**Background**

Builders of conveyors, augers, gates and farm machines drive slow shafts from standard flange motors. They need a right-angle worm gear reducer that slides onto the driven shaft and carries the motor. Their frames are already drilled for a common size of box, and ours must fit them. We plan 20,000 a year.

**Goals**

- Turn the output at 40 to 52 rpm from a 1.1 kW, 1,400 rpm motor, in either direction.
- Deliver at least 130 Nm continuously.
- Carry a 4 kN sideways pull at either end of the output bore.
- Bearing life of at least 8,000 hours at full load.
- Play at the output under 1 degree with the motor held.
- No more than 8 kg with oil, without the motor.
- Motor face no more than 110 mm from the output axis, to keep the motor out of walkways.
- Shaft seals that can be changed without opening the gear chamber.
- Works cost no higher than 120 euros.

**Constraints**

- Motor: IEC 90 B5, up to 16 kg. Flange 200 mm, spigot 130 mm, four M10 bolts on a 165 mm circle, shaft 24 x 50 mm with an 8 mm key.
- Driven shaft: 25 mm with an 8 mm key, passing through a bore 112 mm long.
- Feet: 72 mm below the output axis, four 9 mm holes on 100 x 85 mm.
- Back: 72 mm behind the output axis, four 9 mm holes on 130 x 85 mm, centred 15 mm above that axis.
- The motor sits above the output shaft's level or beside it; nothing may reach below the feet.
- Both output sides: face 53 mm from the middle, 80 h8 spigot, eight M8 threads on a 95 mm circle.
- Outdoors or in dusty sheds, 0 to 35 °C, rain, no oil drips.

**Design reasoning**

**What the motor and the machine ask**

The motor gives 1,100 W / 146.6 rad/s = 7.5 Nm. The speed band allows ratios from 27 to 35. A single-start worm at this ratio has an efficiency of about 70%, an estimate to be tested. At 30:1 the output is 46.7 rpm and 7.5 x 30 x 0.7 = 157 Nm. About 330 W stays in the box as heat.

The wheel's pitch radius will be 47.25 mm, so the tooth force is 157 / 0.04725 = 3.3 kN. The worm feels that force as thrust. The 20 degree flanks add 1.2 kN pushing the two apart.

**How far apart the axes sit**

I set the axes 63 mm apart. Flank stress at 150 Nm is estimated at 370 MPa against 380 allowed for the bronze, which rates the gears at about 160 Nm. Flank stress rises as the distance falls, to the power 1.5. At 50 mm and only 130 Nm it would pass 450 MPa. At 80 mm the gears and box would weigh about twice as much, far over 8 kg.

The rating also settles the ratio: 160 / (7.5 x 0.7) = 30.5, so 30:1 is the slowest that this estimate allows. One start on 30 teeth gives module 3.15. Two starts on 60 teeth would have the same lead, so they would save no power, and would halve the size of the teeth that wear.

**Worm above the wheel, motor straight into the worm**

With the worm below, the 200 mm motor flange would reach 63 + 100 = 163 mm under the output axis, 91 mm past the feet. The worm goes on top. The wheel dips in 0.3 litre of oil and carries it up to the worm. Two channels, 36 mm wide, open the worm bearings' rooms to the wheel's chamber.

A coupling between motor and worm would put the 50 mm motor shaft outside the input seal. The flange's hub ends 81.5 mm from the output axis, so the motor face would be beyond 131 mm. Instead the worm is hollow and keyed, and the motor shaft enters it. The face sits at 95 mm. The price is thin metal: over the corners of the keyway the 35 mm journal keeps 1.7 mm.

**Hard worm, bronze only where it slides**

The worm is 31CrMoV9 steel, turned from tempered bar, nitrided, then ground on the journals and bore and polished on the flanks. Its pitch diameter is 31.5 mm.

The wheel's teeth are CuSn12 bronze, so wear falls on the wheel. A one-piece bronze wheel would add about 180 cm³, or 1.6 kg, of bronze. The cost aim rules that out, so a 22 mm wide bronze rim sits on a GJL-300 iron hub. The hub is sand cast and the rim is turned from centrifugally cast tube.

The rim is shrunk on with 0.08 mm of interference. At its loosest and warm, the fit holds an estimated 115 Nm, less than 157, so a 10 x 8 x 22 key backs it up. The key alone would see 157 / 0.030 = 5.2 kN on 3 x 22 mm, or 79 MPa. A collar and a circlip hold the rim sideways.

**Bearings for thrust and for chain pull**

A ball bearing of the front worm bearing's bore and outside is rated at about 16 kN. Under thrust alone it lasts at most (16 / 3.3)³ = 114 million turns, or 1,360 hours. Taper bearings take the job: 32007 X in front and 32205 B behind. Forward thrust goes into the motor flange's spigot and six M8 screws; reverse thrust goes into a retaining ring in the housing.

The hub runs in two 6009 ball bearings, 70 mm apart between centres. A 4 kN pull at the hub's end, 56 mm from the middle, loads the near one with 4 x 91 / 70 = 5.2 kN. The gears add up to 1.9 kN.

**A die-cast box with one large opening**

A plain skin of 144 x 174 x 103 mm with 3.5 mm walls holds about 384 cm³: 1.04 kg in aluminium, 2.77 kg in iron. That 1.7 kg alone would take the 7.0 kg box past its limit. Housing, cover and motor flange are therefore A380 aluminium. At 20,000 a year, dies pay for themselves and also form the fins, pockets and cored holes. They ask for draft, even walls and 0.5 mm of stock on machined faces. Powder coat goes on before machining, so the fits stay bare.

A housing split through the output axis would put a seam across the bearing bores. I keep it whole and open one side with a 110 mm bore, which passes the 103.5 mm wheel. A cover with a spigot closes it, held by eight M8 screws.

**Keeping oil in and dust out**

Three lip seals press in from outside: two of 45 x 65 and one of 35 x 52. The cover's and flange's O-rings have 2 mm cord in a 1.5 mm gap, a 25% squeeze. A cap closes the rear worm bore. The box ships with two M16 plugs, and a breather replaces the upper one before running. The drain is low in the back, where a key reaches it with the feet bolted down.

Bearings, seals, rings, shims, key, screws, plugs and breather are all bought.

**Getting the worm past the wheel**

1. Lay the key in the hub, drop on the rim at 150 °C, fit the circlip and press on both ball bearings.
2. Press the front cone onto the worm and pass the worm in from the motor end.
3. Lay in the far shim. Hold the worm 50 mm toward the motor and 4 mm up, slide the wheel in, then screw the worm into mesh.
4. Fit the front cup, rear bearing, shim and retaining ring. Check tooth contact with marking colour and choose the shims.
5. Put the motor bolts in the flange first, because the housing's frame gets in the way of the lower two later. Fit cover and flange.
6. Press in seals and cap, fit the drain plug, test with air, fill, plug, and add the nameplate.

**Check against the brief**

- Speed 40 to 52 rpm: met, 46.7, both ways.
- Torque 130 Nm: 157 by calculation; efficiency and flank wear to be tested.
- Side pull 4 kN and life 8,000 hours: the output bearing, rated about 21 kN, sees 7.1 kN. (21 / 7.1)³ = 26 million turns, or 9,200 hours: met by calculation for the bearing. The worm bearings are estimated at 16,000 hours, to be tested.
- Play under 1 degree: met. 0.2 mm at 47.25 mm is 0.24 degrees, and 0.1 mm of worm end play adds 0.12.
- Mass 8 kg: met, 7.0 with oil and motor bolts.
- Motor face within 110 mm: met, 95.
- Feet, back pads and flange under that pull and the 16 kg motor's overhang: not shown; their stresses must be calculated.
- Seals changed from outside: met for all three.
- Motor, shaft, feet, back and output-face fits: met. The lowest point of the motor flange is 35 mm above the feet.
- No drips, 0 to 35 °C: to be tested. Oil is estimated at 75 °C. In 35 °C air that means shedding 330 / 40 = 8.3 W/K, still to be worked out from the fins' area.
- Rain and dust: not shown. The breather's vent holes are open; it needs a filter and splash guard, then a spray test.
- Cost 120 euros: not costed. The bronze rim on an iron hub, die casting and the missing coupling serve it. Parts and machine hours must be priced before release.

Weak spots still open:

- The flanks have under 2% in hand, on an estimate; they need a full rating with starts and shocks. A 1.5 kW motor fits the same flange and would give about 215 Nm, which is over the rating. The nameplate, still blank, must say 1.1 kW at most.
- At a 5.7 degree lead angle the box does not lock safely, so a gate that must stay put needs a brake. None is in the model; the buyer must be asked who fits it.
- Milling the teeth takes an estimated 48 minutes a wheel, or 16,000 machine hours a year. It is the first cost to attack.
- The breather stands 6 mm above the top pads.
- Bolted by its back, the box hides its drain and nameplate. Both need a place on another face.

design.py (build123d, millimetres) builds the pieces and their assembly, and ends with product, the parts list, where each made piece names the folder of its shop programs. Its other words: bodies: what moves as one, the first standing still; joins: how the copies of a body hold; joints: a tree, each at 0 in the pose drawn; couples: gears, screws, belts and cables; order: each copy with the way it comes from, and how far; show: about six seconds of the product at work; stands: false if it is held, hung or bolted down; mounted: what a wall, door or bench holds; beside: lies by the product; yearly: how many are made in a year; spec: the ratings, loads, sizes and flows of such a product; aside: pushed off its place meanwhile; fills: oil, gas, sand, potting or vacuum in a vessel, not drawn; tolerances: datums, sizes and fits that matter, by piece. Part 1 of 2:

FILE: design.py
from functools import cache
from math import asin, atan2, cos, degrees, hypot, pi, radians, sin, sqrt, tan

from build123d import *

# The box's own axes: Z along the output toward the cover, X toward the motor, Y up.

# Worm box 063
CENTRES = 63
HALF, TOP, SIDE = 72, 102, 51.5  # output axis to feet and ends, to the top; half width
MOUNT_D, MOUNT_INSET, MOUNT_Z = 9, 22, 42.5  # holes on 100 x 85 and 130 x 85
OUT_FACE, HUB_END = 53, 56
OUT_SPIGOT_D, OUT_PCD, OUT_HOLES, OUT_THREAD = 79.98, 95, 8, 13  # spigot 80 h8
OUT_BORE, OUT_KEY_TO, KEY_W = 25.02, 15.8, 8  # 25 H8 with a DIN 6885 keyway

# Gear set, DIN 3975 form ZA with one start; 30:1 is the slowest that bears an IEC 90 motor's torque
MODULE, TEETH, PRESSURE_ANGLE, BACKLASH = 3.15, 30, 20, 0.2  # the backlash comes off the worm
LEAD, WHEEL_R = pi * MODULE, TEETH * MODULE / 2
WORM_R = CENTRES - WHEEL_R
WORM_TIP_R, WORM_ROOT_R = WORM_R + MODULE, WORM_R - 1.2 * MODULE
THROAT_R, GAP_FLOOR_R = WORM_R - MODULE, WORM_R + 1.3 * MODULE  # the wheel's tips and roots, from the worm's axis
FLANK = tan(radians(PRESSURE_ANGLE))
ROOT_W = LEAD / 2 + BACKLASH - 2 * (WORM_R - WORM_ROOT_R) * FLANK

RIM_D, RIM_BORE, RIM_W, RIM_CHAMFER, RIM_FIT = 103.5, 60, 22, 1, 0.08
RIM_KEY, RIM_KEY_SUNK, RIM_KEYWAY = (8, 10, RIM_W), 5, 3.3  # DIN 6885 B: high, wide, long; depths in hub and rim

# Bearings (ISO 15, ISO 355) and seals (DIN 3760): bore, outside, width
OUT_BEARING, FRONT_BEARING, REAR_BEARING = (45, 75, 16), (35, 62, 18), (25, 52, 19.25)
FRONT_TAPER, REAR_TAPER = (14, 46.2, 17), (15, 37.6, 21)  # the cups' width, least bore and angle
CONE_W, BALL_R, RACE_PLAY = 18, 3.5, 0.01
OUT_SEAL, IN_SEAL, CAP_W = (45, 65, 10), (35, 52, 7), 7
JOURNAL_FIT, SEAT_PLAY, SPIGOT_PLAY, END_PLAY, SHIM = 0.01, 0.02, 0.08, 0.05, 0.5  # k6 and H7: the outer rings slide in
OUT_SEAT_D, FRONT_SEAT_D, REAR_SEAT_D = (bearing[1] + SEAT_PLAY for bearing in (OUT_BEARING, FRONT_BEARING, REAR_BEARING))
SEAL_GRIP, SEAL_SUNK, LEAD_IN = 0.15, 0.5, 1
CORD, GLAND_W, GLAND_DEPTH = 2, 2.65, 1.5  # O-rings
RING_W, RING_GROOVE_W, RING_GROOVE_D, HUB_GROOVE_D = 2, 2.15, 55, 57  # DIN 472 and DIN 471

# Output hub, along Z
HUB_SHOULDER, HUB_BODY_D, HUB_LAND, HUB_RELIEF_D = 27, 52, 36, 26
COLLAR_D, COLLAR_W, RIM_SEAT_END = 70, 6, 19
SEAT_FLOOR = HUB_SHOULDER + OUT_BEARING[2] + SHIM

# Worm, along X
WORM_END, IN_BORE, IN_KEY_TO, IN_KEY_ANGLE = 90, 24.03, 15.3, 54  # 24 F7 for the IEC 90 shaft, 24 j6 x 50
IN_BORE_FLOOR, CHIP_ROOM_D, CHIP_ROOM_W = 41, 32, 3
FRONT_SHOULDER, FRONT_COLLAR, FRONT_NECK, FRONT_COLLAR_D = 49, 38, 29, 41
REAR_SHOULDER, REAR_COLLAR, REAR_NECK, REAR_COLLAR_D = -42, -40.5, -35, 31
THREAD_HALF, THREAD_RAMP, THREAD_TURNS, NECK_D = 15, 7.5, 5, 23.5
GROOVE_AT = LEAD * (IN_KEY_ANGLE - 90) / 360  # where the thread's groove passes the keyway's side
WORM_TAIL, REAR_CUP_END = REAR_SHOULDER - CONE_W, REAR_SHOULDER - REAR_BEARING[2]
RING_GROOVE = REAR_CUP_END - SHIM - RING_W - END_PLAY

# Die castings; fins and the flange's ribs are blended at their roots, bosses and pockets are not
DRAFT, STOCK, WALL, BLEND = 1, 0.5, 3.5, 0.8
SLOPE = tan(radians(DRAFT))

# Housing
PAD_L, PAD_W, FOOT, RELIEF, TOP_RELIEF = 37.5, 18, 8.5, 2, 1
POCKET_W, POCKET_DEPTH, CHANNEL_DEPTH, CHANNEL_BREAK, MOUNT_BOSS_R = 10, 5, 3, 44, 7.5
WEB_Z, DRUM_R, OPENING_D = 21.5, 58, 110
TRAY_Z = WEB_Z + WALL
BEVEL = SIDE - PAD_W - WEB_Z
DRUM_BACK, COVER_SEAT, COVER_ROOM_D = 34, 40, 137
FIN_W, FIN_PITCH, FINS, FIN_END, FIN_FOOT, FIN_CHAMFER = 2, 10, 6, 66, 68, 8
CROSS_RIB_X, FIN_BREAK = 54, 10
SIDE_FIN_Y, SIDE_FIN_Z, SIDE_FIN_END, LONG_FIN_L = 43.5, 38, 29, 72
TUBE_R, REAR_BARREL_R, FRONT_BARREL_R, REAR_BARREL_X = 27, 31, 35.5, -38
TUNNEL_R, SWELL_X, SWELL_R, FRONT_BARREL_X, FRONT_WALL_X = 21.5, 30, 30.5, 43, 67.5
TUNNEL_RISE = 2  # headroom to lift the worm's rear collar over the wheel
OIL_WAY_W = 36  # channels in the tunnel's floor, from the wheel's room to both worm bearings
BOSS_R, REAR_BOSS, SHORT_BOSS, FRONT_BOSS, LONG_BOSS = 6.5, 23, 18, 21, 36
PLUG_D, PLUG_PITCH, PLUG_L, PLUG_THREAD, PLUG_BOSS_R, PLUG_SEAT_D = 16, 1.5, 12, 18, 11, 23
FILL_X, FILL_Y, FILL_L = 34, 97, 13
DRAIN_X, DRAIN_Y, DRAIN_L = -66.5, -41, 45  # low in the back, where a key reaches it with the feet bolted down
PLATE_X, PLATE_SIZE, PLATE_CORNER = -59, (36, 24, 0.5), 2  # nameplate

# Output cover and the scalloped output faces; the far face repeats the cover's
COVER_R, COVER_TOP, COVER_SPIGOT_END, COVER_GLAND = 68, 44.5, 29, 31.5
COVER_PCD, COVER_SCREWS, COVER_SCREW_L = 123, 8, 16
COVER_SCALLOP = [(0, 7), (0, -7), (15, -30), (15, 30)]
STAR_R, STAR_TIP_W, STAR_VALLEY_R, DOT_R = 55, 11, 47, 2.7
STAR_POCKET, STAR_POCKET_DEPTH = [(42.2, 6.2), (49, 6.5), (39.8, 16)], 8
FACE_GROOVE, FACE_GROOVE_DEPTH = (35, 38), 9.5

# Motor flange, IEC 90 B5; heights from its seat on the housing
FLANGE_SEAT, MOTOR_FACE = 74, 95
FLANGE_H = MOTOR_FACE - FLANGE_SEAT
FLANGE_D, MOTOR_PCD, RECESS_D, RECESS_DEPTH, MOTOR_HOLE_D = 200, 165, 130.04, 4.5, 11  # recess 130 G7
FLANGE_PCD, FLANGE_SCREWS, FLANGE_SCREW_L, FLANGE_HUB_H = 75, 6, 20, 7.5
FLANGE_SPIGOT_L, FLANGE_GLAND = FLANGE_SEAT - FRONT_SHOULDER - FRONT_BEARING[2], -5
FLANGE_RIM_W, FLANGE_RIM_H, FLANGE_RING_R, FLANGE_BACK, FLANGE_FOOT_R = 3.5, 8, 69.5, 9, 44
RIB_W, NODE_R, NODE_INNER, NODE_OUTER, NODE_ANGLE, BRACE_OFFSET = 2, 3.5, 71.5, 95.5, 14.3, 16.3
RIB_DRAFT, BRACE_L, BOLT_BOSS_R, BOLT_NECK_W = 2, 36, 11.5, 10
PRY_L, PRY_W, PRY_DEPTH = 22.5, 12.5, 4.5
DISH_HUB_R, DISH_FLAT_R, DISH_FLOOR, DISH_RIB_R, DISH_RIB_H = 31, 40, 4, 60, 13.5

# Fasteners
SCREW_D, SCREW_PITCH, TAP_DRILL, CLEARANCE_D, SINK_D = 8, 1.25, 6.8, 9, 9
TAP_PAST, DRILL_PAST, DRILL_POINT = 2, 2.2, 140
COVER_THREAD = COVER_SCREW_L - (COVER_TOP - COVER_SEAT) + TAP_PAST
FLANGE_THREAD = FLANGE_SCREW_L - FLANGE_HUB_H + TAP_PAST
BOLT_D, BOLT_L, BOLT_AF = 10, 40, 16
PLAIN_WASHER, LOCK_WASHER, PLUG_WASHER = (10.5, 20, 2), (10.2, 18.1, 2.2), (16.2, 20, 1.5)
OUTPUT_SHIM, WORM_SHIM = (60, 74.8, SHIM), (42, 51.8, SHIM)  # DIN 988
BREATHER_AF, BREATHER_HEAD, BREATHER_CAP, BREATHER_L, BREATHER_NECK = 21, 6, (15, 5), 10, 14
BREATHER_AT, BREATHER_RING = (120, 55), 15
BOLT_SEAT = FLANGE_BACK - LOCK_WASHER[2]

UP = (Align.CENTER, Align.CENTER, Align.MIN)
WORM_AXIS = Axis((0, CENTRES, 0), (1, 0, 0))


def polar(radius, angle):
    return radius * cos(radians(angle)), radius * sin(radians(angle))


def circle_of(diameter, count, start=0):
    return [polar(diameter / 2, start + 360 * k / count) for k in range(count)]


OUT_PLACES = circle_of(OUT_PCD, OUT_HOLES)
COVER_PLACES = circle_of(COVER_PCD, COVER_SCREWS, 180 / COVER_SCREWS)
FLANGE_PLACES = circle_of(FLANGE_PCD, FLANGE_SCREWS)
MOTOR_PLACES = circle_of(MOTOR_PCD, 4, 45)
REAR_PLACES = [(u, v) for u in (REAR_BOSS, -REAR_BOSS) for v in (REAR_BOSS, -REAR_BOSS)]


def on_worm(x):
    """The plane across the worm at x, looking at the motor, with its y up."""
    return Plane((x, CENTRES, 0), x_dir=(0, 0, -1), z_dir=(1, 0, 0))


FILL_PORT = Plane((FILL_X, FILL_Y, 0), (1, 0, 0), (0, 1, 0))
DRAIN_PORT = Plane((DRAIN_X, DRAIN_Y, 0), (0, 1, 0), (-1, 0, 0))
FRONT_END, BACK_END = on_worm(FLANGE_SEAT + STOCK), on_worm(-HALF - STOCK) * Rot(0, 180, 0)  # as cast
KEY_SEAT = Plane((RIM_KEY_SUNK - RIM_BORE / 2, 0, 0), (0, 0, 1), (-1, 0, 0))  # on the hub, opposite the bore's keyway
PLATE_PAD = Plane((PLATE_X, 0, 0), (0, 0, 1), (-1, 0, 0))


def rails(z):
    """Bottom, top, back and front of a side frame: outward plane, length, relief between the pads."""
    middle = (TOP - HALF) / 2
    return [(Plane((0, -HALF, z), (1, 0, 0), (0, -1, 0)), 2 * HALF, RELIEF),
            (Plane((0, TOP, z), (1, 0, 0), (0, 1, 0)), 2 * HALF, TOP_RELIEF),
            (Plane((-HALF, middle, z), (0, 1, 0), (-1, 0, 0)), HALF + TOP, RELIEF),
            (Plane((HALF, middle, z), (0, 1, 0), (1, 0, 0)), HALF + TOP, RELIEF)]


def turned(*profile):
    """A solid of revolution about Z from (radius, z) corners; a third number rounds its corner."""
    with BuildPart() as body:
        with BuildSketch(Plane.XZ):
            Polygon(*[corner[:2] for corner in profile], align=None)
            for r, z, blend in (corner for corner in profile if len(corner) == 3):
                fillet(vertices().sort_by_distance((r, z))[0], blend)
        revolve(axis=Axis.Z)
    return body.part


def tube(bore, outside, start, end):
    return turned((bore / 2, start), (outside / 2, start), (outside / 2, end), (bore / 2, end))


def boss(radius, depth, draft=DRAFT):
    """A round boss whose top is at the origin."""
    return turned((0, 0), (radius, 0), (radius + depth * tan(radians(draft)), -depth), (0, -depth))


def rib(length, width, depth, draft=DRAFT):
    """A drafted rib along X whose top is at the origin."""
    spread = 2 * depth * tan(radians(draft))
    with BuildPart() as body:
        with BuildSketch(Plane.XY.offset(-depth)):
            Rectangle(length + spread, width + spread)
        extrude(amount=depth, taper=draft)
    return body.part


def fin(length, depth):
    """A cooling fin with rounded ends and edges."""
    with BuildPart() as body:
        add(rib(length, FIN_W, depth))
        fillet(edges().filter_by(Axis.Y).group_by(Axis.Z)[-1], 2.5)
        fillet(edges().filter_by(Axis.X).group_by(Axis.Z)[-1], 0.7)
    return body.part


def lug(radius, depth):
    """A screw boss whose top is at the origin, tied back toward -X so that a slide can draw it."""
    with BuildPart() as body:
        with BuildSketch(Plane.XY.offset(-depth)):
            SlotCenterPoint((-radius / 2, 0), (0, 0), 2 * (radius + depth * SLOPE))
        extrude(amount=depth, taper=DRAFT)
    return body.part


def cored_hole(diameter, depth):
    """The tapered lead that a core pin leaves for a drill of that diameter."""
    return boss(diameter / 2 - 0.3, depth, -1.5)


def tapped_hole(depth):
    """A blind M8 hole down from the origin."""
    r, core, floor = SCREW_D / 2, TAP_DRILL / 2, -depth - DRILL_PAST
    return turned((0, 0), (SINK_D / 2, 0), (r, r - SINK_D / 2), (r, -depth), (core, -depth), (core, floor),
                  (0, floor - core / tan(radians(DRILL_POINT / 2))))


def seat(diameter, depth):
    """A bore down from the origin, with a 30 degree lead-in for a seal or a bearing."""
    r = diameter / 2
    return turned((0, 0), (r + LEAD_IN * tan(pi / 6), 0), (r, -LEAD_IN), (r, -depth), (0, -depth))


def output_star(foot):
    """The scalloped output face with its spigot, as cast, standing on z = foot."""
    top, half_step = OUT_FACE + STOCK, 180 / OUT_HOLES
    corner = degrees(asin(STAR_TIP_W / 2 / STAR_R))
    spread = (top - foot) * SLOPE
    with BuildPart() as star:
        with BuildSketch(Plane.XY.offset(foot)):
            with BuildLine():
                for k in range(OUT_HOLES):
                    a = 2 * k * half_step
                    tips = [polar(STAR_R, a + turn) for turn in (-corner, corner, 2 * half_step - corner)]
                    Line(tips[0], tips[1])
                    ThreePointArc(tips[1], polar(STAR_VALLEY_R, a + half_step), tips[2])
            make_face()
            offset(amount=spread, kind=Kind.INTERSECTION)
        extrude(amount=top - foot, taper=DRAFT)
        with Locations((0, 0, top)), PolarLocations(STAR_VALLEY_R, OUT_HOLES, half_step):
            add(boss(DOT_R, top - foot))  # ejector pads
        with BuildSketch(Plane.XY.offset(top).rotated((180, 0, 0))):
            with PolarLocations(0, OUT_HOLES):
                Polygon(*STAR_POCKET, align=None)
                Polygon(*[(u, -v) for u, v in reversed(STAR_POCKET)], align=None)
            fillet(vertices(), 0.8)
        extrude(amount=STAR_POCKET_DEPTH, taper=2, mode=Mode.SUBTRACT)
        add(tube(0, OUT_SPIGOT_D + 2 * STOCK, top, HUB_END + STOCK))
        inner, outer = FACE_GROOVE
        floor = HUB_END - FACE_GROOVE_DEPTH
        add(turned((inner, HUB_END + STOCK), (inner + 0.4, floor, 0.8), (outer - 0.4, floor, 0.8),
                   (outer, HUB_END + STOCK)), mode=Mode.SUBTRACT)
    return star.part


def seat_core():
    """Corners of the cored bearing and seal seats of one output side, from the inside out."""
    bearing, seal = OUT_BEARING[1] / 2 - STOCK, OUT_SEAL[1] / 2 - STOCK
    return [(bearing, HUB_SHOULDER), (bearing - OUT_BEARING[2] * SLOPE, SEAT_FLOOR - STOCK), (seal, SEAT_FLOOR - STOCK),
            (seal - (HUB_END - SEAT_FLOOR) * SLOPE, HUB_END + STOCK), (0, HUB_END + STOCK)]


@cache
def pad_pockets():
    """The two pockets and the cored hole of a mounting pad; the hole is at the origin, the corner toward +X."""
    inner, outer = MOUNT_INSET - PAD_L + 3, MOUNT_INSET - 3.5
    with BuildPart() as pockets:
        with BuildSketch(Plane.XY.offset(STOCK).rotated((180, 0, 0))):
            with Locations(((inner + outer) / 2, 0)):
                RectangleRounded(outer - inner, POCKET_W, 1.5)
        extrude(amount=POCKET_DEPTH + STOCK, taper=5)
        split(bisect_by=Plane((outer, 0, -1), z_dir=(-1, 0, 1)))
        with Locations((0, 0, STOCK)):
            add(boss(MOUNT_BOSS_R, POCKET_DEPTH + STOCK, 5), mode=Mode.SUBTRACT)
            add(boss(MOUNT_D / 2 - STOCK, POCKET_DEPTH + STOCK, -3))
    return pockets.part


def rail_pockets():
    """Pockets in all pads, and channels in the rails between them where the cover leaves room."""
    with BuildPart() as pockets:
        for plane, length, relief in rails(MOUNT_Z) + rails(-MOUNT_Z):
            with Locations(plane), PolarLocations(length / 2 - MOUNT_INSET, 2):
                add(pad_pockets())
            with BuildSketch(Plane(plane.origin - plane.z_dir * relief, plane.x_dir, -plane.z_dir)):
                Rectangle(length - 2 * PAD_L - 5, POCKET_W)
                if plane.origin.Z > 0 and plane.origin.Y < CENTRES:
                    with Locations((-plane.origin.dot(plane.x_dir), 0)):
                        Rectangle(CHANNEL_BREAK, PAD_W, mode=Mode.SUBTRACT)
                fillet(vertices(), 1.5)
            extrude(amount=CHANNEL_DEPTH, taper=5)
        with Locations(FRONT_END), PolarLocations(FLANGE_PCD / 2, 2):
            add(boss(BOSS_R + 0.5, BEVEL, 3), mode=Mode.SUBTRACT)  # metal for the flange screws
    return pockets.part


def side_frame():
    """One of the two rectangular frames with its raised pads, bevelled down to the web."""
    with BuildPart() as frame:
        with BuildSketch(Plane.XY.offset(SIDE - PAD_W)) as outline:
            Polygon((-HALF - STOCK, -HALF - STOCK), (HALF, -HALF - STOCK), (HALF, TOP + STOCK),
                    (-HALF - STOCK, TOP + STOCK), align=None)
        extrude(amount=PAD_W)
        extrude(faces().sort_by(Axis.Z)[0], amount=BEVEL, taper=45)
        with BuildSketch():
            add(outline.sketch_local)
            fillet(vertices(), 1.5)
        extrude(amount=SIDE, mode=Mode.INTERSECT)
        for plane, length, relief in rails(MOUNT_Z):
            with BuildSketch(plane.offset(-relief)):
                Rectangle(length - 2 * (PAD_L + relief * tan(pi / 6)), SIDE)
            extrude(amount=2 * relief, taper=-30, mode=Mode.SUBTRACT)
        # The web thins outward, as draft for the four slides
        add(turned((DRUM_R - 1, WEB_Z), (2 * DRUM_R, WEB_Z), (2 * DRUM_R, WEB_Z + DRUM_R * SLOPE)), mode=Mode.SUBTRACT)
    return frame.part


def tray():
    """The recess in a side frame."""
    with BuildPart() as recess:
        with BuildSketch(Plane((0, (TOP - HALF) / 2, SIDE), (1, 0, 0), (0, 0, -1))):
            Rectangle(2 * (HALF - FOOT), HALF + TOP - 2 * FOOT)
        extrude(amount=SIDE - TRAY_Z, taper=DRAFT)
        chamfer(edges().group_by(Axis.Z)[0], 5)
    return recess.part


def housing_half():
    """All that is alike on both sides of the housing, for z > 0."""
    fin_places = [FIN_PITCH * (k + 0.5) for k in range(FINS // 2)]
    fin_top, fin_depth = TOP - RELIEF, 30
    top, broken_fin = Plane((0, fin_top, 0), (1, 0, 0), (0, 1, 0)), fin(CROSS_RIB_X - FIN_BREAK + 1, fin_depth)
    with BuildPart() as half:
        # The outermost top fins and the ribs across
        with Locations(top * Pos(0, -fin_places[2])), GridLocations(FIN_BREAK + CROSS_RIB_X, 0, 2, 1):
            add(broken_fin)
        with Locations(*[Plane((x, fin_top + 0.5, 0), (0, 0, 1), (0, 1, 0)) for x in (-CROSS_RIB_X, CROSS_RIB_X)]):
            add(rib(2 * MOUNT_Z, FIN_W + 0.5, fin_depth))
        # The wheel's drum, and fins round it that thin toward their tips
        with BuildPart():
            for z in fin_places:
                thick, thin = FIN_W / 2 + 0.6, FIN_W / 2 - 0.2
                add(turned((DRUM_R - 2, z - thick), (TOP, z - thin), (TOP, z + thin), (DRUM_R - 2, z + thick)))
            Cylinder(DRUM_R, TRAY_Z, align=UP, rotation=(0, 0, 90))
            fillet(edges(Select.NEW).filter_by_position(Axis.Z, 1, WEB_Z), BLEND)
            with BuildSketch():
                Polygon((-FIN_END, -FIN_FOOT), (FIN_END, -FIN_FOOT), (FIN_END, CENTRES), (-FIN_END, CENTRES), align=None)
                chamfer(vertices().group_by(Axis.Y)[0], FIN_CHAMFER)
            extrude(amount=SIDE, mode=Mode.INTERSECT)
        # End walls round the worm
        with BuildSketch():
            for way, end in ((-1, HALF - RELIEF), (1, FRONT_WALL_X)):
                wall = [(end, CENTRES - REAR_BOSS), (end, fin_top), (end - 2.5, fin_top), (end - WALL, fin_top - 8),
                        (HALF - BEVEL - 1, CENTRES + REAR_BOSS + 1), (HALF - BEVEL - 1, CENTRES - REAR_BOSS)]
                Polygon(*[(way * x, y) for x, y in wall[::way]], align=None)
        extrude(amount=MOUNT_Z)
        add(side_frame())
        add(tray(), mode=Mode.SUBTRACT)
        # Worm tube with its two bearing barrels and top fins, of which only the middle pair runs through
        with BuildPart():
            with BuildSketch(Plane((0, CENTRES, 0), (1, 0, 0), (0, 1, 0))):
                Polygon((-HALF - STOCK, 0), (FLANGE_SEAT + STOCK, 0), (FLANGE_SEAT + STOCK, FRONT_BARREL_R - 0.5),
                        (FRONT_BARREL_X + 1, FRONT_BARREL_R), (FRONT_BARREL_X - 1, SWELL_R), (SWELL_X + 1, SWELL_R),
                        (SWELL_X - 1, TUBE_R), (REAR_BARREL_X + 3, TUBE_R),
                        (REAR_BARREL_X, REAR_BARREL_R), (-HALF - STOCK, REAR_BARREL_R - 0.5), align=None)
                fillet(vertices().filter_by_position(Axis.X, REAR_BARREL_X - 1, 0), 2)
            revolve(axis=WORM_AXIS)
            with Locations(top * Pos(0, -fin_places[1])), GridLocations(FIN_BREAK + CROSS_RIB_X, 0, 2, 1):
                add(broken_fin)
            fillet(edges(Select.NEW), BLEND)
            with Locations(top * Pos(0, -fin_places[0])):
                add(fin(2 * CROSS_RIB_X + 1, fin_depth))
            fillet(edges(Select.NEW), BLEND)
        with Locations((0, CENTRES - TUBE_R / 2)):
            Box(-2 * REAR_BARREL_X + 6, TUBE_R - 2, WEB_Z + 1.5, align=UP)
        # Bosses for the flange screws and for a rear shaft cover
        with Locations(FRONT_END):
            for (u, v), depth in zip(FLANGE_PLACES[2:5], (FRONT_BOSS, FRONT_BOSS, LONG_BOSS)):
                with Locations((u, v)):
                    add(lug(BOSS_R - 0.5, depth), rotation=(0, 0, 180 if abs(v) < 1 else 90 if v > 0 else -90))
        with Locations(BACK_END):
            for place, depth in zip(REAR_PLACES, (SHORT_BOSS, LONG_BOSS)):
                with Locations(place):
                    add(boss(BOSS_R, depth))
            with Locations((REAR_BOSS - 5, -REAR_BOSS)):
                add(rib(6, 2 * BOSS_R - 2, LONG_BOSS))  # ties the lower boss to its fin
        # Fins in the recess
        with Locations((0, SIDE_FIN_Y + 3 * FIN_PITCH, SIDE_FIN_Z - 2)):
            add(fin(LONG_FIN_L, SIDE_FIN_Z - 2 - TRAY_Z))
        fillet(edges(Select.NEW), BLEND)
        with Locations(*[(-(HALF - FOOT + SIDE_FIN_END) / 2 - 1.5, SIDE_FIN_Y + k * FIN_PITCH, SIDE_FIN_Z) for k in range(3)]):
            add(fin(HALF - FOOT - SIDE_FIN_END + 1, SIDE_FIN_Z - TRAY_Z))
        fillet(edges(Select.NEW), 0.5)
        split(bisect_by=Plane.XY)
    return half.part


@cache
def worm_core():
    """The worm's tunnel as the two end slides core it; they meet at x = 0."""
    front, rear = FRONT_BEARING[1] / 2 - STOCK, REAR_BEARING[1] / 2 - STOCK
    with BuildPart() as core:
        with Locations(on_worm(0) * Rot(0, 0, 90)):
            add(turned((0, -HALF - STOCK), (rear + 0.2, -HALF - STOCK), (rear - 0.4, REAR_BARREL_X + 1.5, 1),
                       (TUNNEL_R + 0.6, REAR_BARREL_X + 2), (TUNNEL_R, 0), (TUNNEL_R + 0.6, SWELL_X + WALL),
                       (SWELL_R - 4, SWELL_X + WALL + 0.5, 1), (SWELL_R - 3.7, FRONT_BARREL_X + WALL),
                       (front - 0.3, FRONT_BARREL_X + WALL + 1), (front + 0.2, FLANGE_SEAT + STOCK), (0, FLANGE_SEAT + STOCK)))
            with Locations((TUNNEL_RISE, 0)):
                add(turned((0, REAR_BARREL_X), (TUNNEL_R + 0.6, REAR_BARREL_X), (TUNNEL_R, 0),
                           (TUNNEL_R + 0.6, -REAR_BARREL_X), (0, -REAR_BARREL_X)))
        with BuildPart():  # oil ways
            with BuildSketch(Plane.XZ.offset(-CENTRES)):
                with PolarLocations(-REAR_BARREL_X / 2, 2):
                    Trapezoid(OIL_WAY_W, -REAR_BARREL_X, 90 - 2 * DRAFT, rotation=90)
            extrude(amount=SWELL_R)
            with Locations(on_worm(0)):
                add(turned((0, REAR_BARREL_X), (rear - 0.5, REAR_BARREL_X), (rear - 1.8, 0), (SWELL_R - 4.1, -REAR_BARREL_X),
                           (0, -REAR_BARREL_X)), mode=Mode.INTERSECT)
    return core.part


def wheel_core():
    """The wheel's room with the far side's seats."""
    top, mouth, floor, hub = COVER_SEAT + STOCK, OPENING_D / 2 - STOCK, WALL - DRUM_BACK, OUT_BEARING[1] / 2 + 4
    return turned((0, top), (mouth, top), (mouth - (top - floor) * SLOPE, floor, 1.5), (hub + 0.5, floor),
                  (hub, -HUB_SHOULDER), *[(r, -z) for r, z in seat_core()])


def drain_core():
    """The back slide's pin, which meets the wheel's core."""
    return DRAIN_PORT.offset(STOCK) * cored_hole(PLUG_D - PLUG_PITCH, DRAIN_L)


@cache
def housing_casting():
    seat_top = COVER_SEAT + STOCK
    with BuildPart() as casting:
        add(housing_half())
        mirror(about=Plane.XY)
        add(rail_pockets(), mode=Mode.SUBTRACT)
        # Cover side: the drum's mouth and the screw bosses
        with BuildSketch(Plane.XY.offset(TRAY_Z)):
            Circle(DRUM_R + 0.5)
            with Locations(*COVER_PLACES):
                Circle(BOSS_R + 0.5)
            with PolarLocations(HALF - FOOT - 3, 3, 180, 270), GridLocations(0, 2 * COVER_PLACES[0][1], 1, 2):
                Rectangle(9, 9)  # ties to the frame
        extrude(amount=seat_top - TRAY_Z, taper=DRAFT)
        # Far side: the drum's back and the output face
        with BuildPart(mode=Mode.PRIVATE) as back:
            add(output_star(DRUM_BACK))
            with Locations((0, 0, DRUM_BACK)):
                add(boss(DRUM_R, DRUM_BACK - TRAY_Z))
            with Locations((0, 0, COVER_TOP - WALL)), PolarLocations(STAR_VALLEY_R - 5, OUT_HOLES, 180 / OUT_HOLES):
                add(rib(2.5, 18, COVER_TOP - WALL - TRAY_Z, 2), mode=Mode.SUBTRACT)
            with Locations((0, 0, OUT_FACE + STOCK)), Locations(*OUT_PLACES):
                add(cored_hole(TAP_DRILL, OUT_FACE - DRUM_BACK), mode=Mode.SUBTRACT)
        add(back.part, rotation=(180, 0, 0))
        # Oil ports; flat for the nameplate
        with Locations(FILL_PORT.offset(STOCK)):
            add(boss(PLUG_SEAT_D / 2 + 1, -10, -3), mode=Mode.SUBTRACT)
            add(boss(PLUG_BOSS_R, FILL_L))
            add(cored_hole(PLUG_D - PLUG_PITCH, 9), mode=Mode.SUBTRACT)
        with Locations(DRAIN_PORT.offset(STOCK)):
            add(boss(PLUG_BOSS_R, DRAIN_L))
        with BuildSketch(PLATE_PAD):
            Rectangle(PLATE_SIZE[0] + 2, PLATE_SIZE[1] + 2)
        extrude(amount=10, taper=-3, mode=Mode.SUBTRACT)
        with Locations(PLATE_PAD):
            add(rib(2 * WEB_Z + 1, PLATE_SIZE[1] + 4, 6))
        # Cored rooms
        for core in (wheel_core(), worm_core(), drain_core()):
            add(core, mode=Mode.SUBTRACT)
        with BuildPart(mode=Mode.SUBTRACT):
            with Locations((0, 0, seat_top)), Locations(*COVER_PLACES):
                add(cored_hole(TAP_DRILL, COVER_THREAD + DRILL_PAST))
            for end, places, lower in ((FRONT_END, FLANGE_PLACES, 26), (BACK_END, REAR_PLACES, 30)):
                for u, v in places:
                    with Locations(end), Locations((u, v)):
                        add(cored_hole(TAP_DRILL, lower if v < -1 else 16))
    return casting.part


@cache
def make_housing():
    with BuildPart() as housing:
        add(housing_casting())
        # Milled faces: feet, top, back, flange seat, output face
        with Locations((-HALF, -HALF, -HUB_END)):
            Box(HALF + FLANGE_SEAT, HALF + TOP, 2 * HUB_END, align=Align.MIN, mode=Mode.INTERSECT)
        add(tube(OUT_SPIGOT_D, 2 * COVER_R, -HUB_END, -OUT_FACE), mode=Mode.SUBTRACT)
        add(tube(0, COVER_ROOM_D, COVER_SEAT, SIDE), mode=Mode.SUBTRACT)
        # Output bores
        with Locations((0, 0, COVER_SEAT)):
            add(seat(OPENING_D, COVER_SEAT - COVER_SPIGOT_END + 1), mode=Mode.SUBTRACT)
            with Locations(*COVER_PLACES):
                add(tapped_hole(COVER_THREAD), mode=Mode.SUBTRACT)
        with Locations((0, 0, -HUB_SHOULDER)):
            add(seat(OUT_SEAT_D, SEAT_FLOOR - HUB_SHOULDER), mode=Mode.SUBTRACT)
        with Locations(Rot(180, 0, 0) * Pos(0, 0, HUB_END)):
            add(seat(OUT_SEAL[1], HUB_END), mode=Mode.SUBTRACT)
        with Locations(Rot(180, 0, 0) * Pos(0, 0, OUT_FACE)), Locations(*OUT_PLACES):
            add(tapped_hole(OUT_THREAD), mode=Mode.SUBTRACT)
        # Worm bores
        with Locations(on_worm(FLANGE_SEAT)):
            add(seat(FRONT_SEAT_D, FLANGE_SEAT - FRONT_SHOULDER + 1), mode=Mode.SUBTRACT)
            with Locations(*FLANGE_PLACES):
                add(tapped_hole(FLANGE_THREAD), mode=Mode.SUBTRACT)
        with Locations(on_worm(-HALF) * Rot(0, 180, 0)):
            add(seat(REAR_SEAT_D, HALF + REAR_SHOULDER + 1), mode=Mode.SUBTRACT)
        with Locations(on_worm(RING_GROOVE)):
            Cylinder(RING_GROOVE_D / 2, RING_GROOVE_W, align=UP, mode=Mode.SUBTRACT)
        # Mounting holes and oil ports
        for plane, length, _ in rails(MOUNT_Z) + rails(-MOUNT_Z):
            with Locations(plane), PolarLocations(length / 2 - MOUNT_INSET, 2):
                Hole(MOUNT_D / 2, FOOT + 1)
        with Locations(FILL_PORT, DRAIN_PORT):
            Cylinder(PLUG_SEAT_D / 2, 2 * STOCK, align=UP, mode=Mode.SUBTRACT)
            Hole(PLUG_D / 2, PLUG_THREAD)
        with Locations(DRAIN_PORT):
            Hole((PLUG_D - PLUG_PITCH) / 2, DRAIN_L)
    return housing.part


def gland(diameter, start):
    """The O-ring groove of a spigot."""
    return tube(diameter - 2 * GLAND_DEPTH, diameter + 1, start, start + GLAND_W)


def spigot_stock(diameter, end, shoulder, outside):
    """What the lathe takes off a spigot that points down, its end and its shoulder."""
    r = (diameter - SPIGOT_PLAY) / 2
    return turned((r - 12, end - 1), (outside, end - 1), (outside, shoulder), (r, shoulder), (r, end + 0.5),
                  (r - 0.5, end), (r - 12, end))


@cache
def cover_casting():
    under, end, spigot = COVER_SEAT - STOCK, COVER_SPIGOT_END - STOCK, OPENING_D / 2 + STOCK
    hub, ceiling = OUT_BEARING[1] / 2 + 3.5, COVER_TOP - WALL
    with BuildPart() as casting:
        with BuildSketch(Plane.XY.offset(under)):
            Circle(COVER_R)
            with PolarLocations(DRUM_R, 4, 45):  # room for the mounting bolts
                Polygon(*COVER_SCALLOP, align=None, mode=Mode.SUBTRACT)
            fillet(vertices().filter_by(lambda v: abs(v.Y) > 1), 4)
        extrude(amount=COVER_TOP - under, taper=2)
        add(output_star(COVER_TOP))
        fillet(faces().filter_by(Plane.XY).filter_by_position(Axis.Z, COVER_TOP - 0.1, COVER_TOP + 0.1)[0].inner_wires()[0].edges(), BLEND)
        add(turned((0, under), (spigot + 0.2, under), (spigot, end), (hub, end), (hub, HUB_SHOULDER), (0, HUB_SHOULDER)))
        # Cored between the spigot and the bearing's boss, less deeply under the tapped holes
        with BuildPart(mode=Mode.SUBTRACT):
            add(turned((hub, end), (spigot - 4, end), (spigot - 4.5, ceiling, 1), (hub + 0.5, ceiling, 0.8)))
            with Locations(Pos(0, 0, DRUM_BACK) * Rot(180, 0, 0)), PolarLocations(OUT_PCD / 2, OUT_HOLES):
                add(rib(20, 2 * BOSS_R - 1, 10, 3), mode=Mode.SUBTRACT)
        add(turned((0, HUB_SHOULDER), *seat_core()), mode=Mode.SUBTRACT)
        with Locations((0, 0, OUT_FACE + STOCK)), Locations(*OUT_PLACES):
            add(cored_hole(TAP_DRILL, OUT_THREAD + DRILL_PAST), mode=Mode.SUBTRACT)
    return casting.part


@cache
def make_output_cover():
    with BuildPart() as cover:
        add(cover_casting())
        split(bisect_by=Plane.XY.offset(HUB_END), keep=Keep.BOTTOM)
        add(tube(OUT_SPIGOT_D, 2 * COVER_R, OUT_FACE, HUB_END), mode=Mode.SUBTRACT)
        add(spigot_stock(OPENING_D, COVER_SPIGOT_END, COVER_SEAT, HALF), mode=Mode.SUBTRACT)
        add(gland(OPENING_D, COVER_GLAND), mode=Mode.SUBTRACT)
        with Locations(Pos(0, 0, HUB_SHOULDER) * Rot(180, 0, 0)):
            add(seat(OUT_SEAT_D, SEAT_FLOOR + END_PLAY - HUB_SHOULDER), mode=Mode.SUBTRACT)
        with Locations((0, 0, HUB_END)):
            add(seat(OUT_SEAL[1], HUB_END), mode=Mode.SUBTRACT)
        with Locations((0, 0, OUT_FACE)), Locations(*OUT_PLACES):
            add(tapped_hole(OUT_THREAD), mode=Mode.SUBTRACT)
        with Locations((0, 0, COVER_TOP)), Locations(*COVER_PLACES):
            Hole(CLEARANCE_D / 2)
    return cover.part


@cache
def flange_casting():
    top, edge, recess = FLANGE_H + STOCK, FLANGE_D / 2, RECESS_D / 2 - STOCK
    floor, rim_back, rim = FLANGE_H - RECESS_DEPTH, FLANGE_H - FLANGE_RIM_H, FLANGE_D / 2 - FLANGE_RIM_W
    spigot, bore, end = FRONT_BEARING[1] / 2 + STOCK, IN_SEAL[1] / 2 - STOCK, -FLANGE_SPIGOT_L - STOCK
    web = [(FLANGE_RING_R + 0.3, FLANGE_BACK + 3), (rim - 0.2, rim_back + 2.5)]
    depth = top - FLANGE_BACK
    with BuildPart() as casting:
        # Zigzag ribs with round nodes, and a brace on each side of the bolt bosses
        node = Vector(polar(NODE_OUTER, NODE_ANGLE))
        slant = node - Vector(NODE_INNER, 0)
        with Locations((0, 0, top)):
            with PolarLocations(0, 4):
                for way in (-1, 1):
                    with Locations(((node.X + NODE_INNER) / 2, way * node.Y / 2)):
                        add(rib(slant.length, RIB_W, depth, RIB_DRAFT), rotation=(0, 0, way * slant.get_angle(Vector(1, 0))))
                with Locations((NODE_INNER, 0), (node.X, node.Y), (node.X, -node.Y)):
                    add(boss(NODE_R, depth, RIB_DRAFT))
            with PolarLocations(MOTOR_PCD / 2, 4, 45):
                add(rib(sqrt(2) * (node.X - node.Y), RIB_W, depth, RIB_DRAFT), rotation=(0, 0, 90))
                add(rib(BRACE_L, BOLT_NECK_W, depth, RIB_DRAFT))
                with Locations((0, BRACE_OFFSET), (0, -BRACE_OFFSET)):
                    add(rib(BRACE_L, RIB_W, depth, RIB_DRAFT))
        with Locations((0, 0, FLANGE_H - PRY_DEPTH)), PolarLocations(edge - PRY_L / 2, 2):
            add(rib(PRY_L, PRY_W, depth, RIB_DRAFT))
        add(turned((recess + 2, FLANGE_BACK + 1), (edge - 1, rim_back + 1), (edge - 1, top), (recess + 2, top)),
            mode=Mode.INTERSECT)
        # Dish with spigot, centring ring and rim
        add(turned((bore + 0.1, end), (spigot, end), (spigot + 0.2, -STOCK), (FLANGE_FOOT_R, -STOCK),
                   (FLANGE_FOOT_R + 0.5, 1), (recess - 5, FLANGE_BACK, 5), (FLANGE_RING_R, FLANGE_BACK), (edge, rim_back),
                   (edge - 0.2, top), (rim, top), *reversed(web), (FLANGE_RING_R, top), (recess + 0.2, top),
                   (recess, floor - STOCK), (DISH_FLAT_R, DISH_FLOOR), (DISH_HUB_R - 2, DISH_FLOOR),
                   (DISH_HUB_R - 2, FLANGE_HUB_H), (bore - 0.2, FLANGE_HUB_H)))
        fillet(edges(Select.NEW), BLEND)
        with Locations((0, 0, top)), Locations(*MOTOR_PLACES):
            add(turned((0, 0), (BOLT_BOSS_R, 0), (BOLT_BOSS_R + 0.3, WALL - depth), (BOLT_BOSS_R, -depth), (0, -depth)))
            add(cored_hole(MOTOR_HOLE_D, depth - 1.5), mode=Mode.SUBTRACT)
        with Locations(Pos(0, 0, FLANGE_BACK) * Rot(180, 0, 0)), PolarLocations(MOTOR_PCD / 2, 4, 45):
            with Locations((-BOLT_BOSS_R - 0.3, 0), (BOLT_BOSS_R + 0.3, 0)):
                add(boss(2.3, 9, -3), mode=Mode.SUBTRACT)  # cored from behind
        # Hub with pads for the screws, and a radial rib between each two
        with BuildPart():
            with BuildSketch(Plane.XY.offset(DISH_FLOOR - 0.5)):
                Circle(DISH_HUB_R + 0.7)
                with PolarLocations(FLANGE_PCD / 2 + 2, FLANGE_SCREWS):
                    Rectangle(22, 17.2)
                fillet(vertices().filter_by(lambda v: abs(v.Y) > 1), 2)
            extrude(amount=FLANGE_HUB_H - DISH_FLOOR + 0.5, taper=10)
            fillet(edges().group_by(Axis.Z)[-1], BLEND)
            Hole(bore + 1)
        with BuildPart(mode=Mode.PRIVATE) as spoke:
            with BuildSketch(Plane.XZ):
                Polygon((DISH_HUB_R - 1, 2), (FLANGE_FOOT_R, 2), (DISH_RIB_R, FLANGE_BACK + 1), (DISH_RIB_R, DISH_RIB_H),
                        (DISH_HUB_R - 1, FLANGE_HUB_H - 0.5), align=None)
            extrude(amount=WALL / 2, both=True)
            fillet(faces().sort_by(SortBy.AREA)[-3].edges().sort_by(SortBy.LENGTH)[-2:], 1.2)
        with PolarLocations(0, FLANGE_SCREWS, 180 / FLANGE_SCREWS):
            add(spoke.part)
        fillet(edges(Select.NEW), BLEND)
        with Locations((0, 0, FLANGE_HUB_H)), Locations(*FLANGE_PLACES):
            add(cored_hole(CLEARANCE_D, FLANGE_HUB_H - 1), mode=Mode.SUBTRACT)
        # Two notches for prying the motor off
        with BuildSketch(Plane.XY.offset(FLANGE_H - PRY_DEPTH)):
            with PolarLocations(rim, 2):
                Rectangle(4 * FLANGE_RIM_W, PRY_W)
        extrude(amount=2 * PRY_DEPTH, taper=-3, mode=Mode.SUBTRACT)
    return casting.part


@cache
def make_motor_flange():
    with BuildPart() as flange:
        add(flange_casting())
        split(bisect_by=Plane.XY.offset(FLANGE_H), keep=Keep.BOTTOM)
        add(tube(0, RECESS_D, FLANGE_H - RECESS_DEPTH, FLANGE_H), mode=Mode.SUBTRACT)
        add(spigot_stock(FRONT_BEARING[1], -FLANGE_SPIGOT_L, 0, FLANGE_FOOT_R + 2), mode=Mode.SUBTRACT)
        add(gland(FRONT_BEARING[1], FLANGE_GLAND), mode=Mode.SUBTRACT)
        with Locations((0, 0, FLANGE_HUB_H)):
            add(seat(IN_SEAL[1], FLANGE_H), mode=Mode.SUBTRACT)
            with Locations(*FLANGE_PLACES):
                Hole(CLEARANCE_D / 2)
        with Locations(*MOTOR_PLACES):
            Hole(MOTOR_HOLE_D / 2)
    return flange.part


def worm_outline(stock=0):
    """(radius, z) from the tail to the motor end; stock is left on the journals for grinding."""
    rear, front = ((bearing[0] + JOURNAL_FIT) / 2 + stock for bearing in (REAR_BEARING, FRONT_BEARING))
    neck, ramp = NECK_D / 2, THREAD_HALF + THREAD_RAMP
    return [(rear - stock - 0.5, WORM_TAIL), (rear, WORM_TAIL + 0.5 + stock), (rear, REAR_SHOULDER),
            (REAR_COLLAR_D / 2, REAR_SHOULDER), (REAR_COLLAR_D / 2, REAR_COLLAR), (neck, REAR_NECK), (neck, -ramp),
            (WORM_TIP_R, -THREAD_HALF), (WORM_TIP_R, THREAD_HALF), (neck, ramp), (neck, FRONT_NECK),
            (FRONT_COLLAR_D / 2, FRONT_COLLAR), (FRONT_COLLAR_D / 2, FRONT_SHOULDER), (front, FRONT_SHOULDER),
            (front, WORM_END - 1.5 - 2 * stock), (front - stock - 0.75, WORM_END)]


@cache
def make_worm_shaft():
    with BuildPart() as groove:
        with BuildLine():
            Helix(LEAD, LEAD / 2, WORM_R)
        with BuildSketch(Plane.XZ):
            over = WORM_TIP_R + 0.5
            mouth = ROOT_W / 2 + (over - WORM_ROOT_R) * FLANK
            Polygon((WORM_ROOT_R, -ROOT_W / 2), (over, -mouth), (over, mouth), (WORM_ROOT_R, ROOT_W / 2), align=None)
        sweep(is_frenet=True)
    with BuildPart() as worm:
        r, room = IN_BORE / 2, IN_BORE_FLOOR + CHIP_ROOM_W
        add(turned((0, WORM_TAIL), *worm_outline(), (r + 0.5, WORM_END), (r, WORM_END - 0.5), (r, room),
                   (CHIP_ROOM_D / 2, room), (CHIP_ROOM_D / 2, IN_BORE_FLOOR), (0, IN_BORE_FLOOR)), rotation=(0, 0, 90))
        for k in range(-THREAD_TURNS, THREAD_TURNS):
            with Locations(Pos(0, 0, GROOVE_AT + k * LEAD / 2) * Rot(0, 0, 180 * k)):
                add(groove.part, mode=Mode.SUBTRACT)
        with Locations((IN_KEY_TO / 2, 0, room)):
            Box(IN_KEY_TO, KEY_W, WORM_END, align=UP, mode=Mode.SUBTRACT)
    return worm.part


def hub_outline(side, stock=0):
    """(radius, z) from the end on that side to the collar's rim; stock is left on journal and seat for grinding."""
    journal, rim_seat = (OUT_BEARING[0] + JOURNAL_FIT) / 2 + stock, (RIM_BORE + RIM_FIT) / 2 + stock
    body, back = HUB_BODY_D / 2, RIM_W / 2 + COLLAR_W
    end = [(journal - stock - 0.75, HUB_END), (journal, HUB_END - 1.5 - 2 * stock), (journal, HUB_SHOULDER), (body, HUB_SHOULDER)]
    if side > 0:
        return end + [(body, RIM_SEAT_END + 3), (rim_seat - stock - 0.5, RIM_SEAT_END), (rim_seat, RIM_SEAT_END - 1.5 - 3 * stock),
                      (rim_seat, -RIM_W / 2), (COLLAR_D / 2, -RIM_W / 2)]
    return [(r, -z) for r, z in end + [(body, back + 3), (body + 3, back), (COLLAR_D / 2, back)]]


def hub_bore():
    """(radius, z) from one end into the relief between the two lands."""
    r, land = OUT_BORE / 2, HUB_END - HUB_LAND
    return [(r + 0.5, HUB_END), (r, HUB_END - 0.5), (r, land), (HUB_RELIEF_D / 2, land - 2)]


@cache
def make_output_hub():
    with BuildPart() as hub:
        add(turned(*reversed(hub_bore()), *hub_outline(1), *reversed(hub_outline(-1)), *[(r, -z) for r, z in hub_bore()]))
        add(tube(HUB_GROOVE_D, COLLAR_D, RIM_W / 2, RIM_W / 2 + RING_GROOVE_W), mode=Mode.SUBTRACT)
        with BuildSketch(KEY_SEAT):
            SlotCenterToCenter(RIM_KEY[2], RIM_KEY[1])
        extrude(amount=COLLAR_D / 2, mode=Mode.SUBTRACT)
        with Locations((OUT_KEY_TO / 2, 0)):
            Box(OUT_KEY_TO, KEY_W, 2 * HUB_END, mode=Mode.SUBTRACT)
    return hub.part


def flank_point(reach, z, side):
    """The point of a wheel flank that the worm's flank touches, so far in from the worm's axis, in the plane z.

    In that plane the thread is a rack that rolls on the pitch circle, and touches where its normal meets the pitch point."""
    r = hypot(reach, z)
    along = LEAD * atan2(z, reach) / (2 * pi) + side * (LEAD / 4 - (r - WORM_R) * FLANK)
    slope = (LEAD / (2 * pi) * z / r + side * FLANK * reach) / r
    touch = (reach - WORM_R) / slope
    return Vector(CENTRES - reach, touch).rotate(Axis.Z, degrees((along - touch) / WHEEL_R))


def tooth_gap():
    """One gap on +X as the worm generates it: the flanks wrap the thread and touch it in lines across the whole face."""
    steps = [k / 5 for k in range(6)]
    with BuildPart() as gap:
        for z in ((RIM_W + 1) * k / 8 for k in range(-4, 5)):
            foot, tip = sqrt(WORM_TIP_R ** 2 - z ** 2), CENTRES - RIM_D / 2 + 0.5
            root = polar(CENTRES - sqrt(GAP_FLOOR_R ** 2 - z ** 2), degrees(asin(z / GAP_FLOOR_R)) / TEETH)
            left, right = (Edge.make_spline([flank_point(foot + (tip - foot) * t, z, side) for t in steps], parameters=steps)
                           for side in (1, -1))
            with BuildSketch(Plane.XY.offset(z)):
                with BuildLine():
                    add([left, right])
                    ThreePointArc(left @ 0, root, right @ 0)
                    Line(left @ 1, right @ 1)
                make_face()
        loft()
    return gap.part


@cache
def make_wheel_rim():
    with BuildPart() as rim:
        with BuildSketch(Plane.XZ):
            with Locations(((RIM_D + RIM_BORE) / 4, 0)):
                Rectangle((RIM_D - RIM_BORE) / 2, RIM_W)
            chamfer(vertices(), RIM_CHAMFER)
            with Locations((CENTRES, 0)):
                Circle(THROAT_R, mode=Mode.SUBTRACT)
        revolve(axis=Axis.Z)
        with Locations((RIM_BORE / 2, 0)):
            Box(2 * RIM_KEYWAY, RIM_KEY[1], RIM_W, mode=Mode.SUBTRACT)
        with PolarLocations(0, TEETH):
            add(tooth_gap(), mode=Mode.SUBTRACT)
    return rim.part


def make_nameplate():
    with BuildPart() as plate:
        with BuildSketch():
            RectangleRounded(*PLATE_SIZE[:2], PLATE_CORNER)
        extrude(amount=PLATE_SIZE[2])
    return plate.part


# Bought parts; single balls and rollers, cages, the seals' steel cases and garter springs and the lock washers' split are left out
def make_washer(bore, outside, thickness):
    return tube(bore, outside, 0, thickness)


def make_inner_ring(bore, outside, width):
    with BuildPart() as ring:
        add(tube(bore, bore + 0.32 * (outside - bore), 0, width))
        with Locations((0, 0, width / 2)):
            Torus((bore + outside) / 4, BALL_R + RACE_PLAY, mode=Mode.SUBTRACT)
    return ring.part


def make_outer_ring(bore, outside, width):
    """The outer ring with the balls as one band, which runs in the inner ring's groove."""
    with BuildPart() as ring:
        add(tube(bore + 0.34 * (outside - bore), outside, 0, width))
        chamfer(edges().filter_by(GeomType.CIRCLE).sort_by(SortBy.RADIUS)[-2:], 0.3)
        with Locations((0, 0, width / 2)):
            Torus((bore + outside) / 4, BALL_R)
    return ring.part


def make_cone(bore, outside, width, cup_w, cup_bore, angle):
    """A taper bearing's inner ring with its rollers as one band; its back face is at z = 0."""
    rollers = [(cup_bore / 2 - RACE_PLAY + (width - z) * tan(radians(angle)), z) for z in (width - cup_w, CONE_W - 2)]
    back, front = (bore + outside) / 4, bore / 2 + 3.5
    return turned((bore / 2, 0), (back, 0), (back, 2), *rollers, (front, CONE_W - 2), (front, CONE_W), (bore / 2, CONE_W))


def make_cup(bore, outside, width, cup_w, cup_bore, angle):
    """Its outer ring, in place on the cone."""
    mouth = cup_bore / 2 + cup_w * tan(radians(angle))
    return turned((mouth, width - cup_w), (outside / 2, width - cup_w), (outside / 2, width, 1), (cup_bore / 2, width))

def make_seal(bore, outside, width):
    """A double-lip shaft seal; its closed face is at z = 0, its open side below."""
    lip, r = bore / 2 - SEAL_GRIP, outside / 2 + SEAL_GRIP
    with BuildPart() as seal:
        add(turned((lip + 1.5, 0), (r - 0.5, 0), (r, -0.5), (r, -width), (r - 2, -width), (r - 2, -2.5), (lip + 3, -2.5),
                   (lip + 3, 1 - width), (lip + 1, 1 - width), (lip, 2 - width), (lip, 2.5 - width), (lip + 1, -2.5),
                   (lip, -1.8), (lip, -1.2)))
        add(tube(outside - 6, outside - 5, -0.3, 0), mode=Mode.SUBTRACT)
        with PolarLocations((lip + r) / 2, 6, 45), GridLocations(0, 2, 1, 2):
            Box(3.5, 0.8, 0.8, mode=Mode.SUBTRACT)
    return seal.part


def make_bore_cap():
    r = REAR_BEARING[1] / 2 + SEAL_GRIP
    return turned((0, 0), (r - 0.5, 0), (r, 0.5), (r, CAP_W), (r - 2, CAP_W), (r - 2, 2), (0, 2))


def make_o_ring(bore):
    with BuildPart() as ring:
        Torus((bore + CORD) / 2, CORD / 2)
    return ring.part


def make_retaining_ring():
    r = RING_GROOVE_D / 2
    with BuildPart() as ring:
        with BuildSketch():
            Circle(r)
            with Locations((0.8, 0)):
                Circle(r - 3.9, mode=Mode.SUBTRACT)
            with Locations(polar(r - 4.5, 20), polar(r - 4.5, -20)):
                Circle(2.8)
                Circle(1.25, mode=Mode.SUBTRACT)
            Polygon((0, 0), polar(2 * r, -15), polar(2 * r, 15), align=None, mode=Mode.SUBTRACT)
        extrude(amount=RING_W)
    return ring.part


def make_rim_circlip():
    r = HUB_GROOVE_D / 2
    with BuildPart() as ring:
        with BuildSketch():
            with Locations((-1.3, 0)):
                Circle(r + 4.5)
            with Locations(polar(r + 4.5, 9), polar(r + 4.5, -9)):
                Circle(3)
                Circle(1.25, mode=Mode.SUBTRACT)
            Circle(r, mode=Mode.SUBTRACT)
            Polygon((0, 0), polar(2 * r, -5), polar(2 * r, 5), align=None, mode=Mode.SUBTRACT)
        extrude(amount=RING_W)
    return ring.part


def make_rim_key():
    with BuildPart() as key:
        Box(*RIM_KEY, align=(Align.MAX, Align.CENTER, Align.CENTER))
    return key.part


def make_socket_screw(length):
    r = SCREW_D / 2
    with BuildPart() as screw:
        add(turned((0, -length), (r - 0.6, -length), (r, 0.6 - length), (r, 0), (6.5, 0), (6.5, 7.2), (5.8, 8), (0, 8)))
        with BuildSketch(Plane.XY.offset(8)):
            RegularPolygon(3, 6, major_radius=False)
        extrude(amount=-4.4, mode=Mode.SUBTRACT)
    return screw.part


def hexagon(height, across=BOLT_AF):
    r = across / 2
    with BuildPart() as head:
        with BuildSketch():
            RegularPolygon(r, 6, major_radius=False)
        extrude(amount=height)
        add(turned((0, 0), (r - 0.2, 0), (1.2 * r, 1), (1.2 * r, height - 1), (r - 0.2, height), (0, height)),
            mode=Mode.INTERSECT)
    return head.part


def make_motor_bolt():
    r = BOLT_D / 2
    with BuildPart() as bolt:
        add(hexagon(6.4))
        add(turned((0, -BOLT_L), (r - 0.6, -BOLT_L), (r, 0.6 - BOLT_L), (r, 0), (0, 0)))
    return bolt.part


def make_motor_nut():
    with BuildPart() as nut:
        add(hexagon(8.4))
        Hole(BOLT_D / 2)
    return nut.part


def make_oil_plug():
    r = PLUG_D / 2
    with BuildPart() as plug:
        add(turned((0, -PLUG_L), (r - 1, -PLUG_L), (r, 1 - PLUG_L), (r, 0), (10.5, 0), (10.5, 2.5), (10, 3), (0, 3)))
        with BuildSketch(Plane.XY.offset(3)):
            RegularPolygon(4, 6, major_radius=False)
        extrude(amount=-7.5, mode=Mode.SUBTRACT)
    return plug.part


def make_breather():
    r, neck, cap, top = PLUG_D / 2, BREATHER_NECK / 2, BREATHER_CAP[0] / 2, BREATHER_HEAD + BREATHER_CAP[1]
    with BuildPart() as plug:
        add(hexagon(BREATHER_HEAD, BREATHER_AF))
        add(turned((0, -BREATHER_L), (r - 1, -BREATHER_L), (r, 1 - BREATHER_L), (r, -CORD), (neck, -CORD), (neck, 0),
                   (cap, 0), (cap, top, 1), (0, top)))
        add(tube(0, r, -BREATHER_L, top - 1.5), mode=Mode.SUBTRACT)
        add(tube(BREATHER_NECK, BREATHER_NECK + 2 * GLAND_W, 0, GLAND_DEPTH), mode=Mode.SUBTRACT)
        with Locations((0, 0, BREATHER_HEAD + 2)):
            Cylinder(1, PLUG_D, rotation=(90, 0, 0), mode=Mode.SUBTRACT)  # vent holes
    return plug.part


COVER_SIDE, FAR_SIDE, MOTOR_END, REAR_END, ABOVE, BELOW = [-1, 0, 0], [1, 0, 0], [0, -1, 0], [0, 1, 0], [0, 0, 1], [0, 0, -1]

if __name__ == "__main__":
    box = Plane((0, 0, HALF), x_dir=MOTOR_END, z_dir=COVER_SIDE).location
    far = box * Rot(180, 0, 0)
    wheel = box * Rot(0, 0, 90)
    worm = box * on_worm(0).location
    flange = worm * Pos(0, 0, FLANGE_SEAT)
    ports = [box * port.location for port in (FILL_PORT, DRAIN_PORT)]
    bolts = [flange * Pos(*place) for place in MOTOR_PLACES]
    front, rear = worm * Pos(0, 0, FRONT_SHOULDER), worm * Pos(0, 0, REAR_SHOULDER) * Rot(180, 0, 0)
    beside = Pos(*BREATHER_AT, BREATHER_HEAD + BREATHER_CAP[1]) * Rot(180, 0, 0)
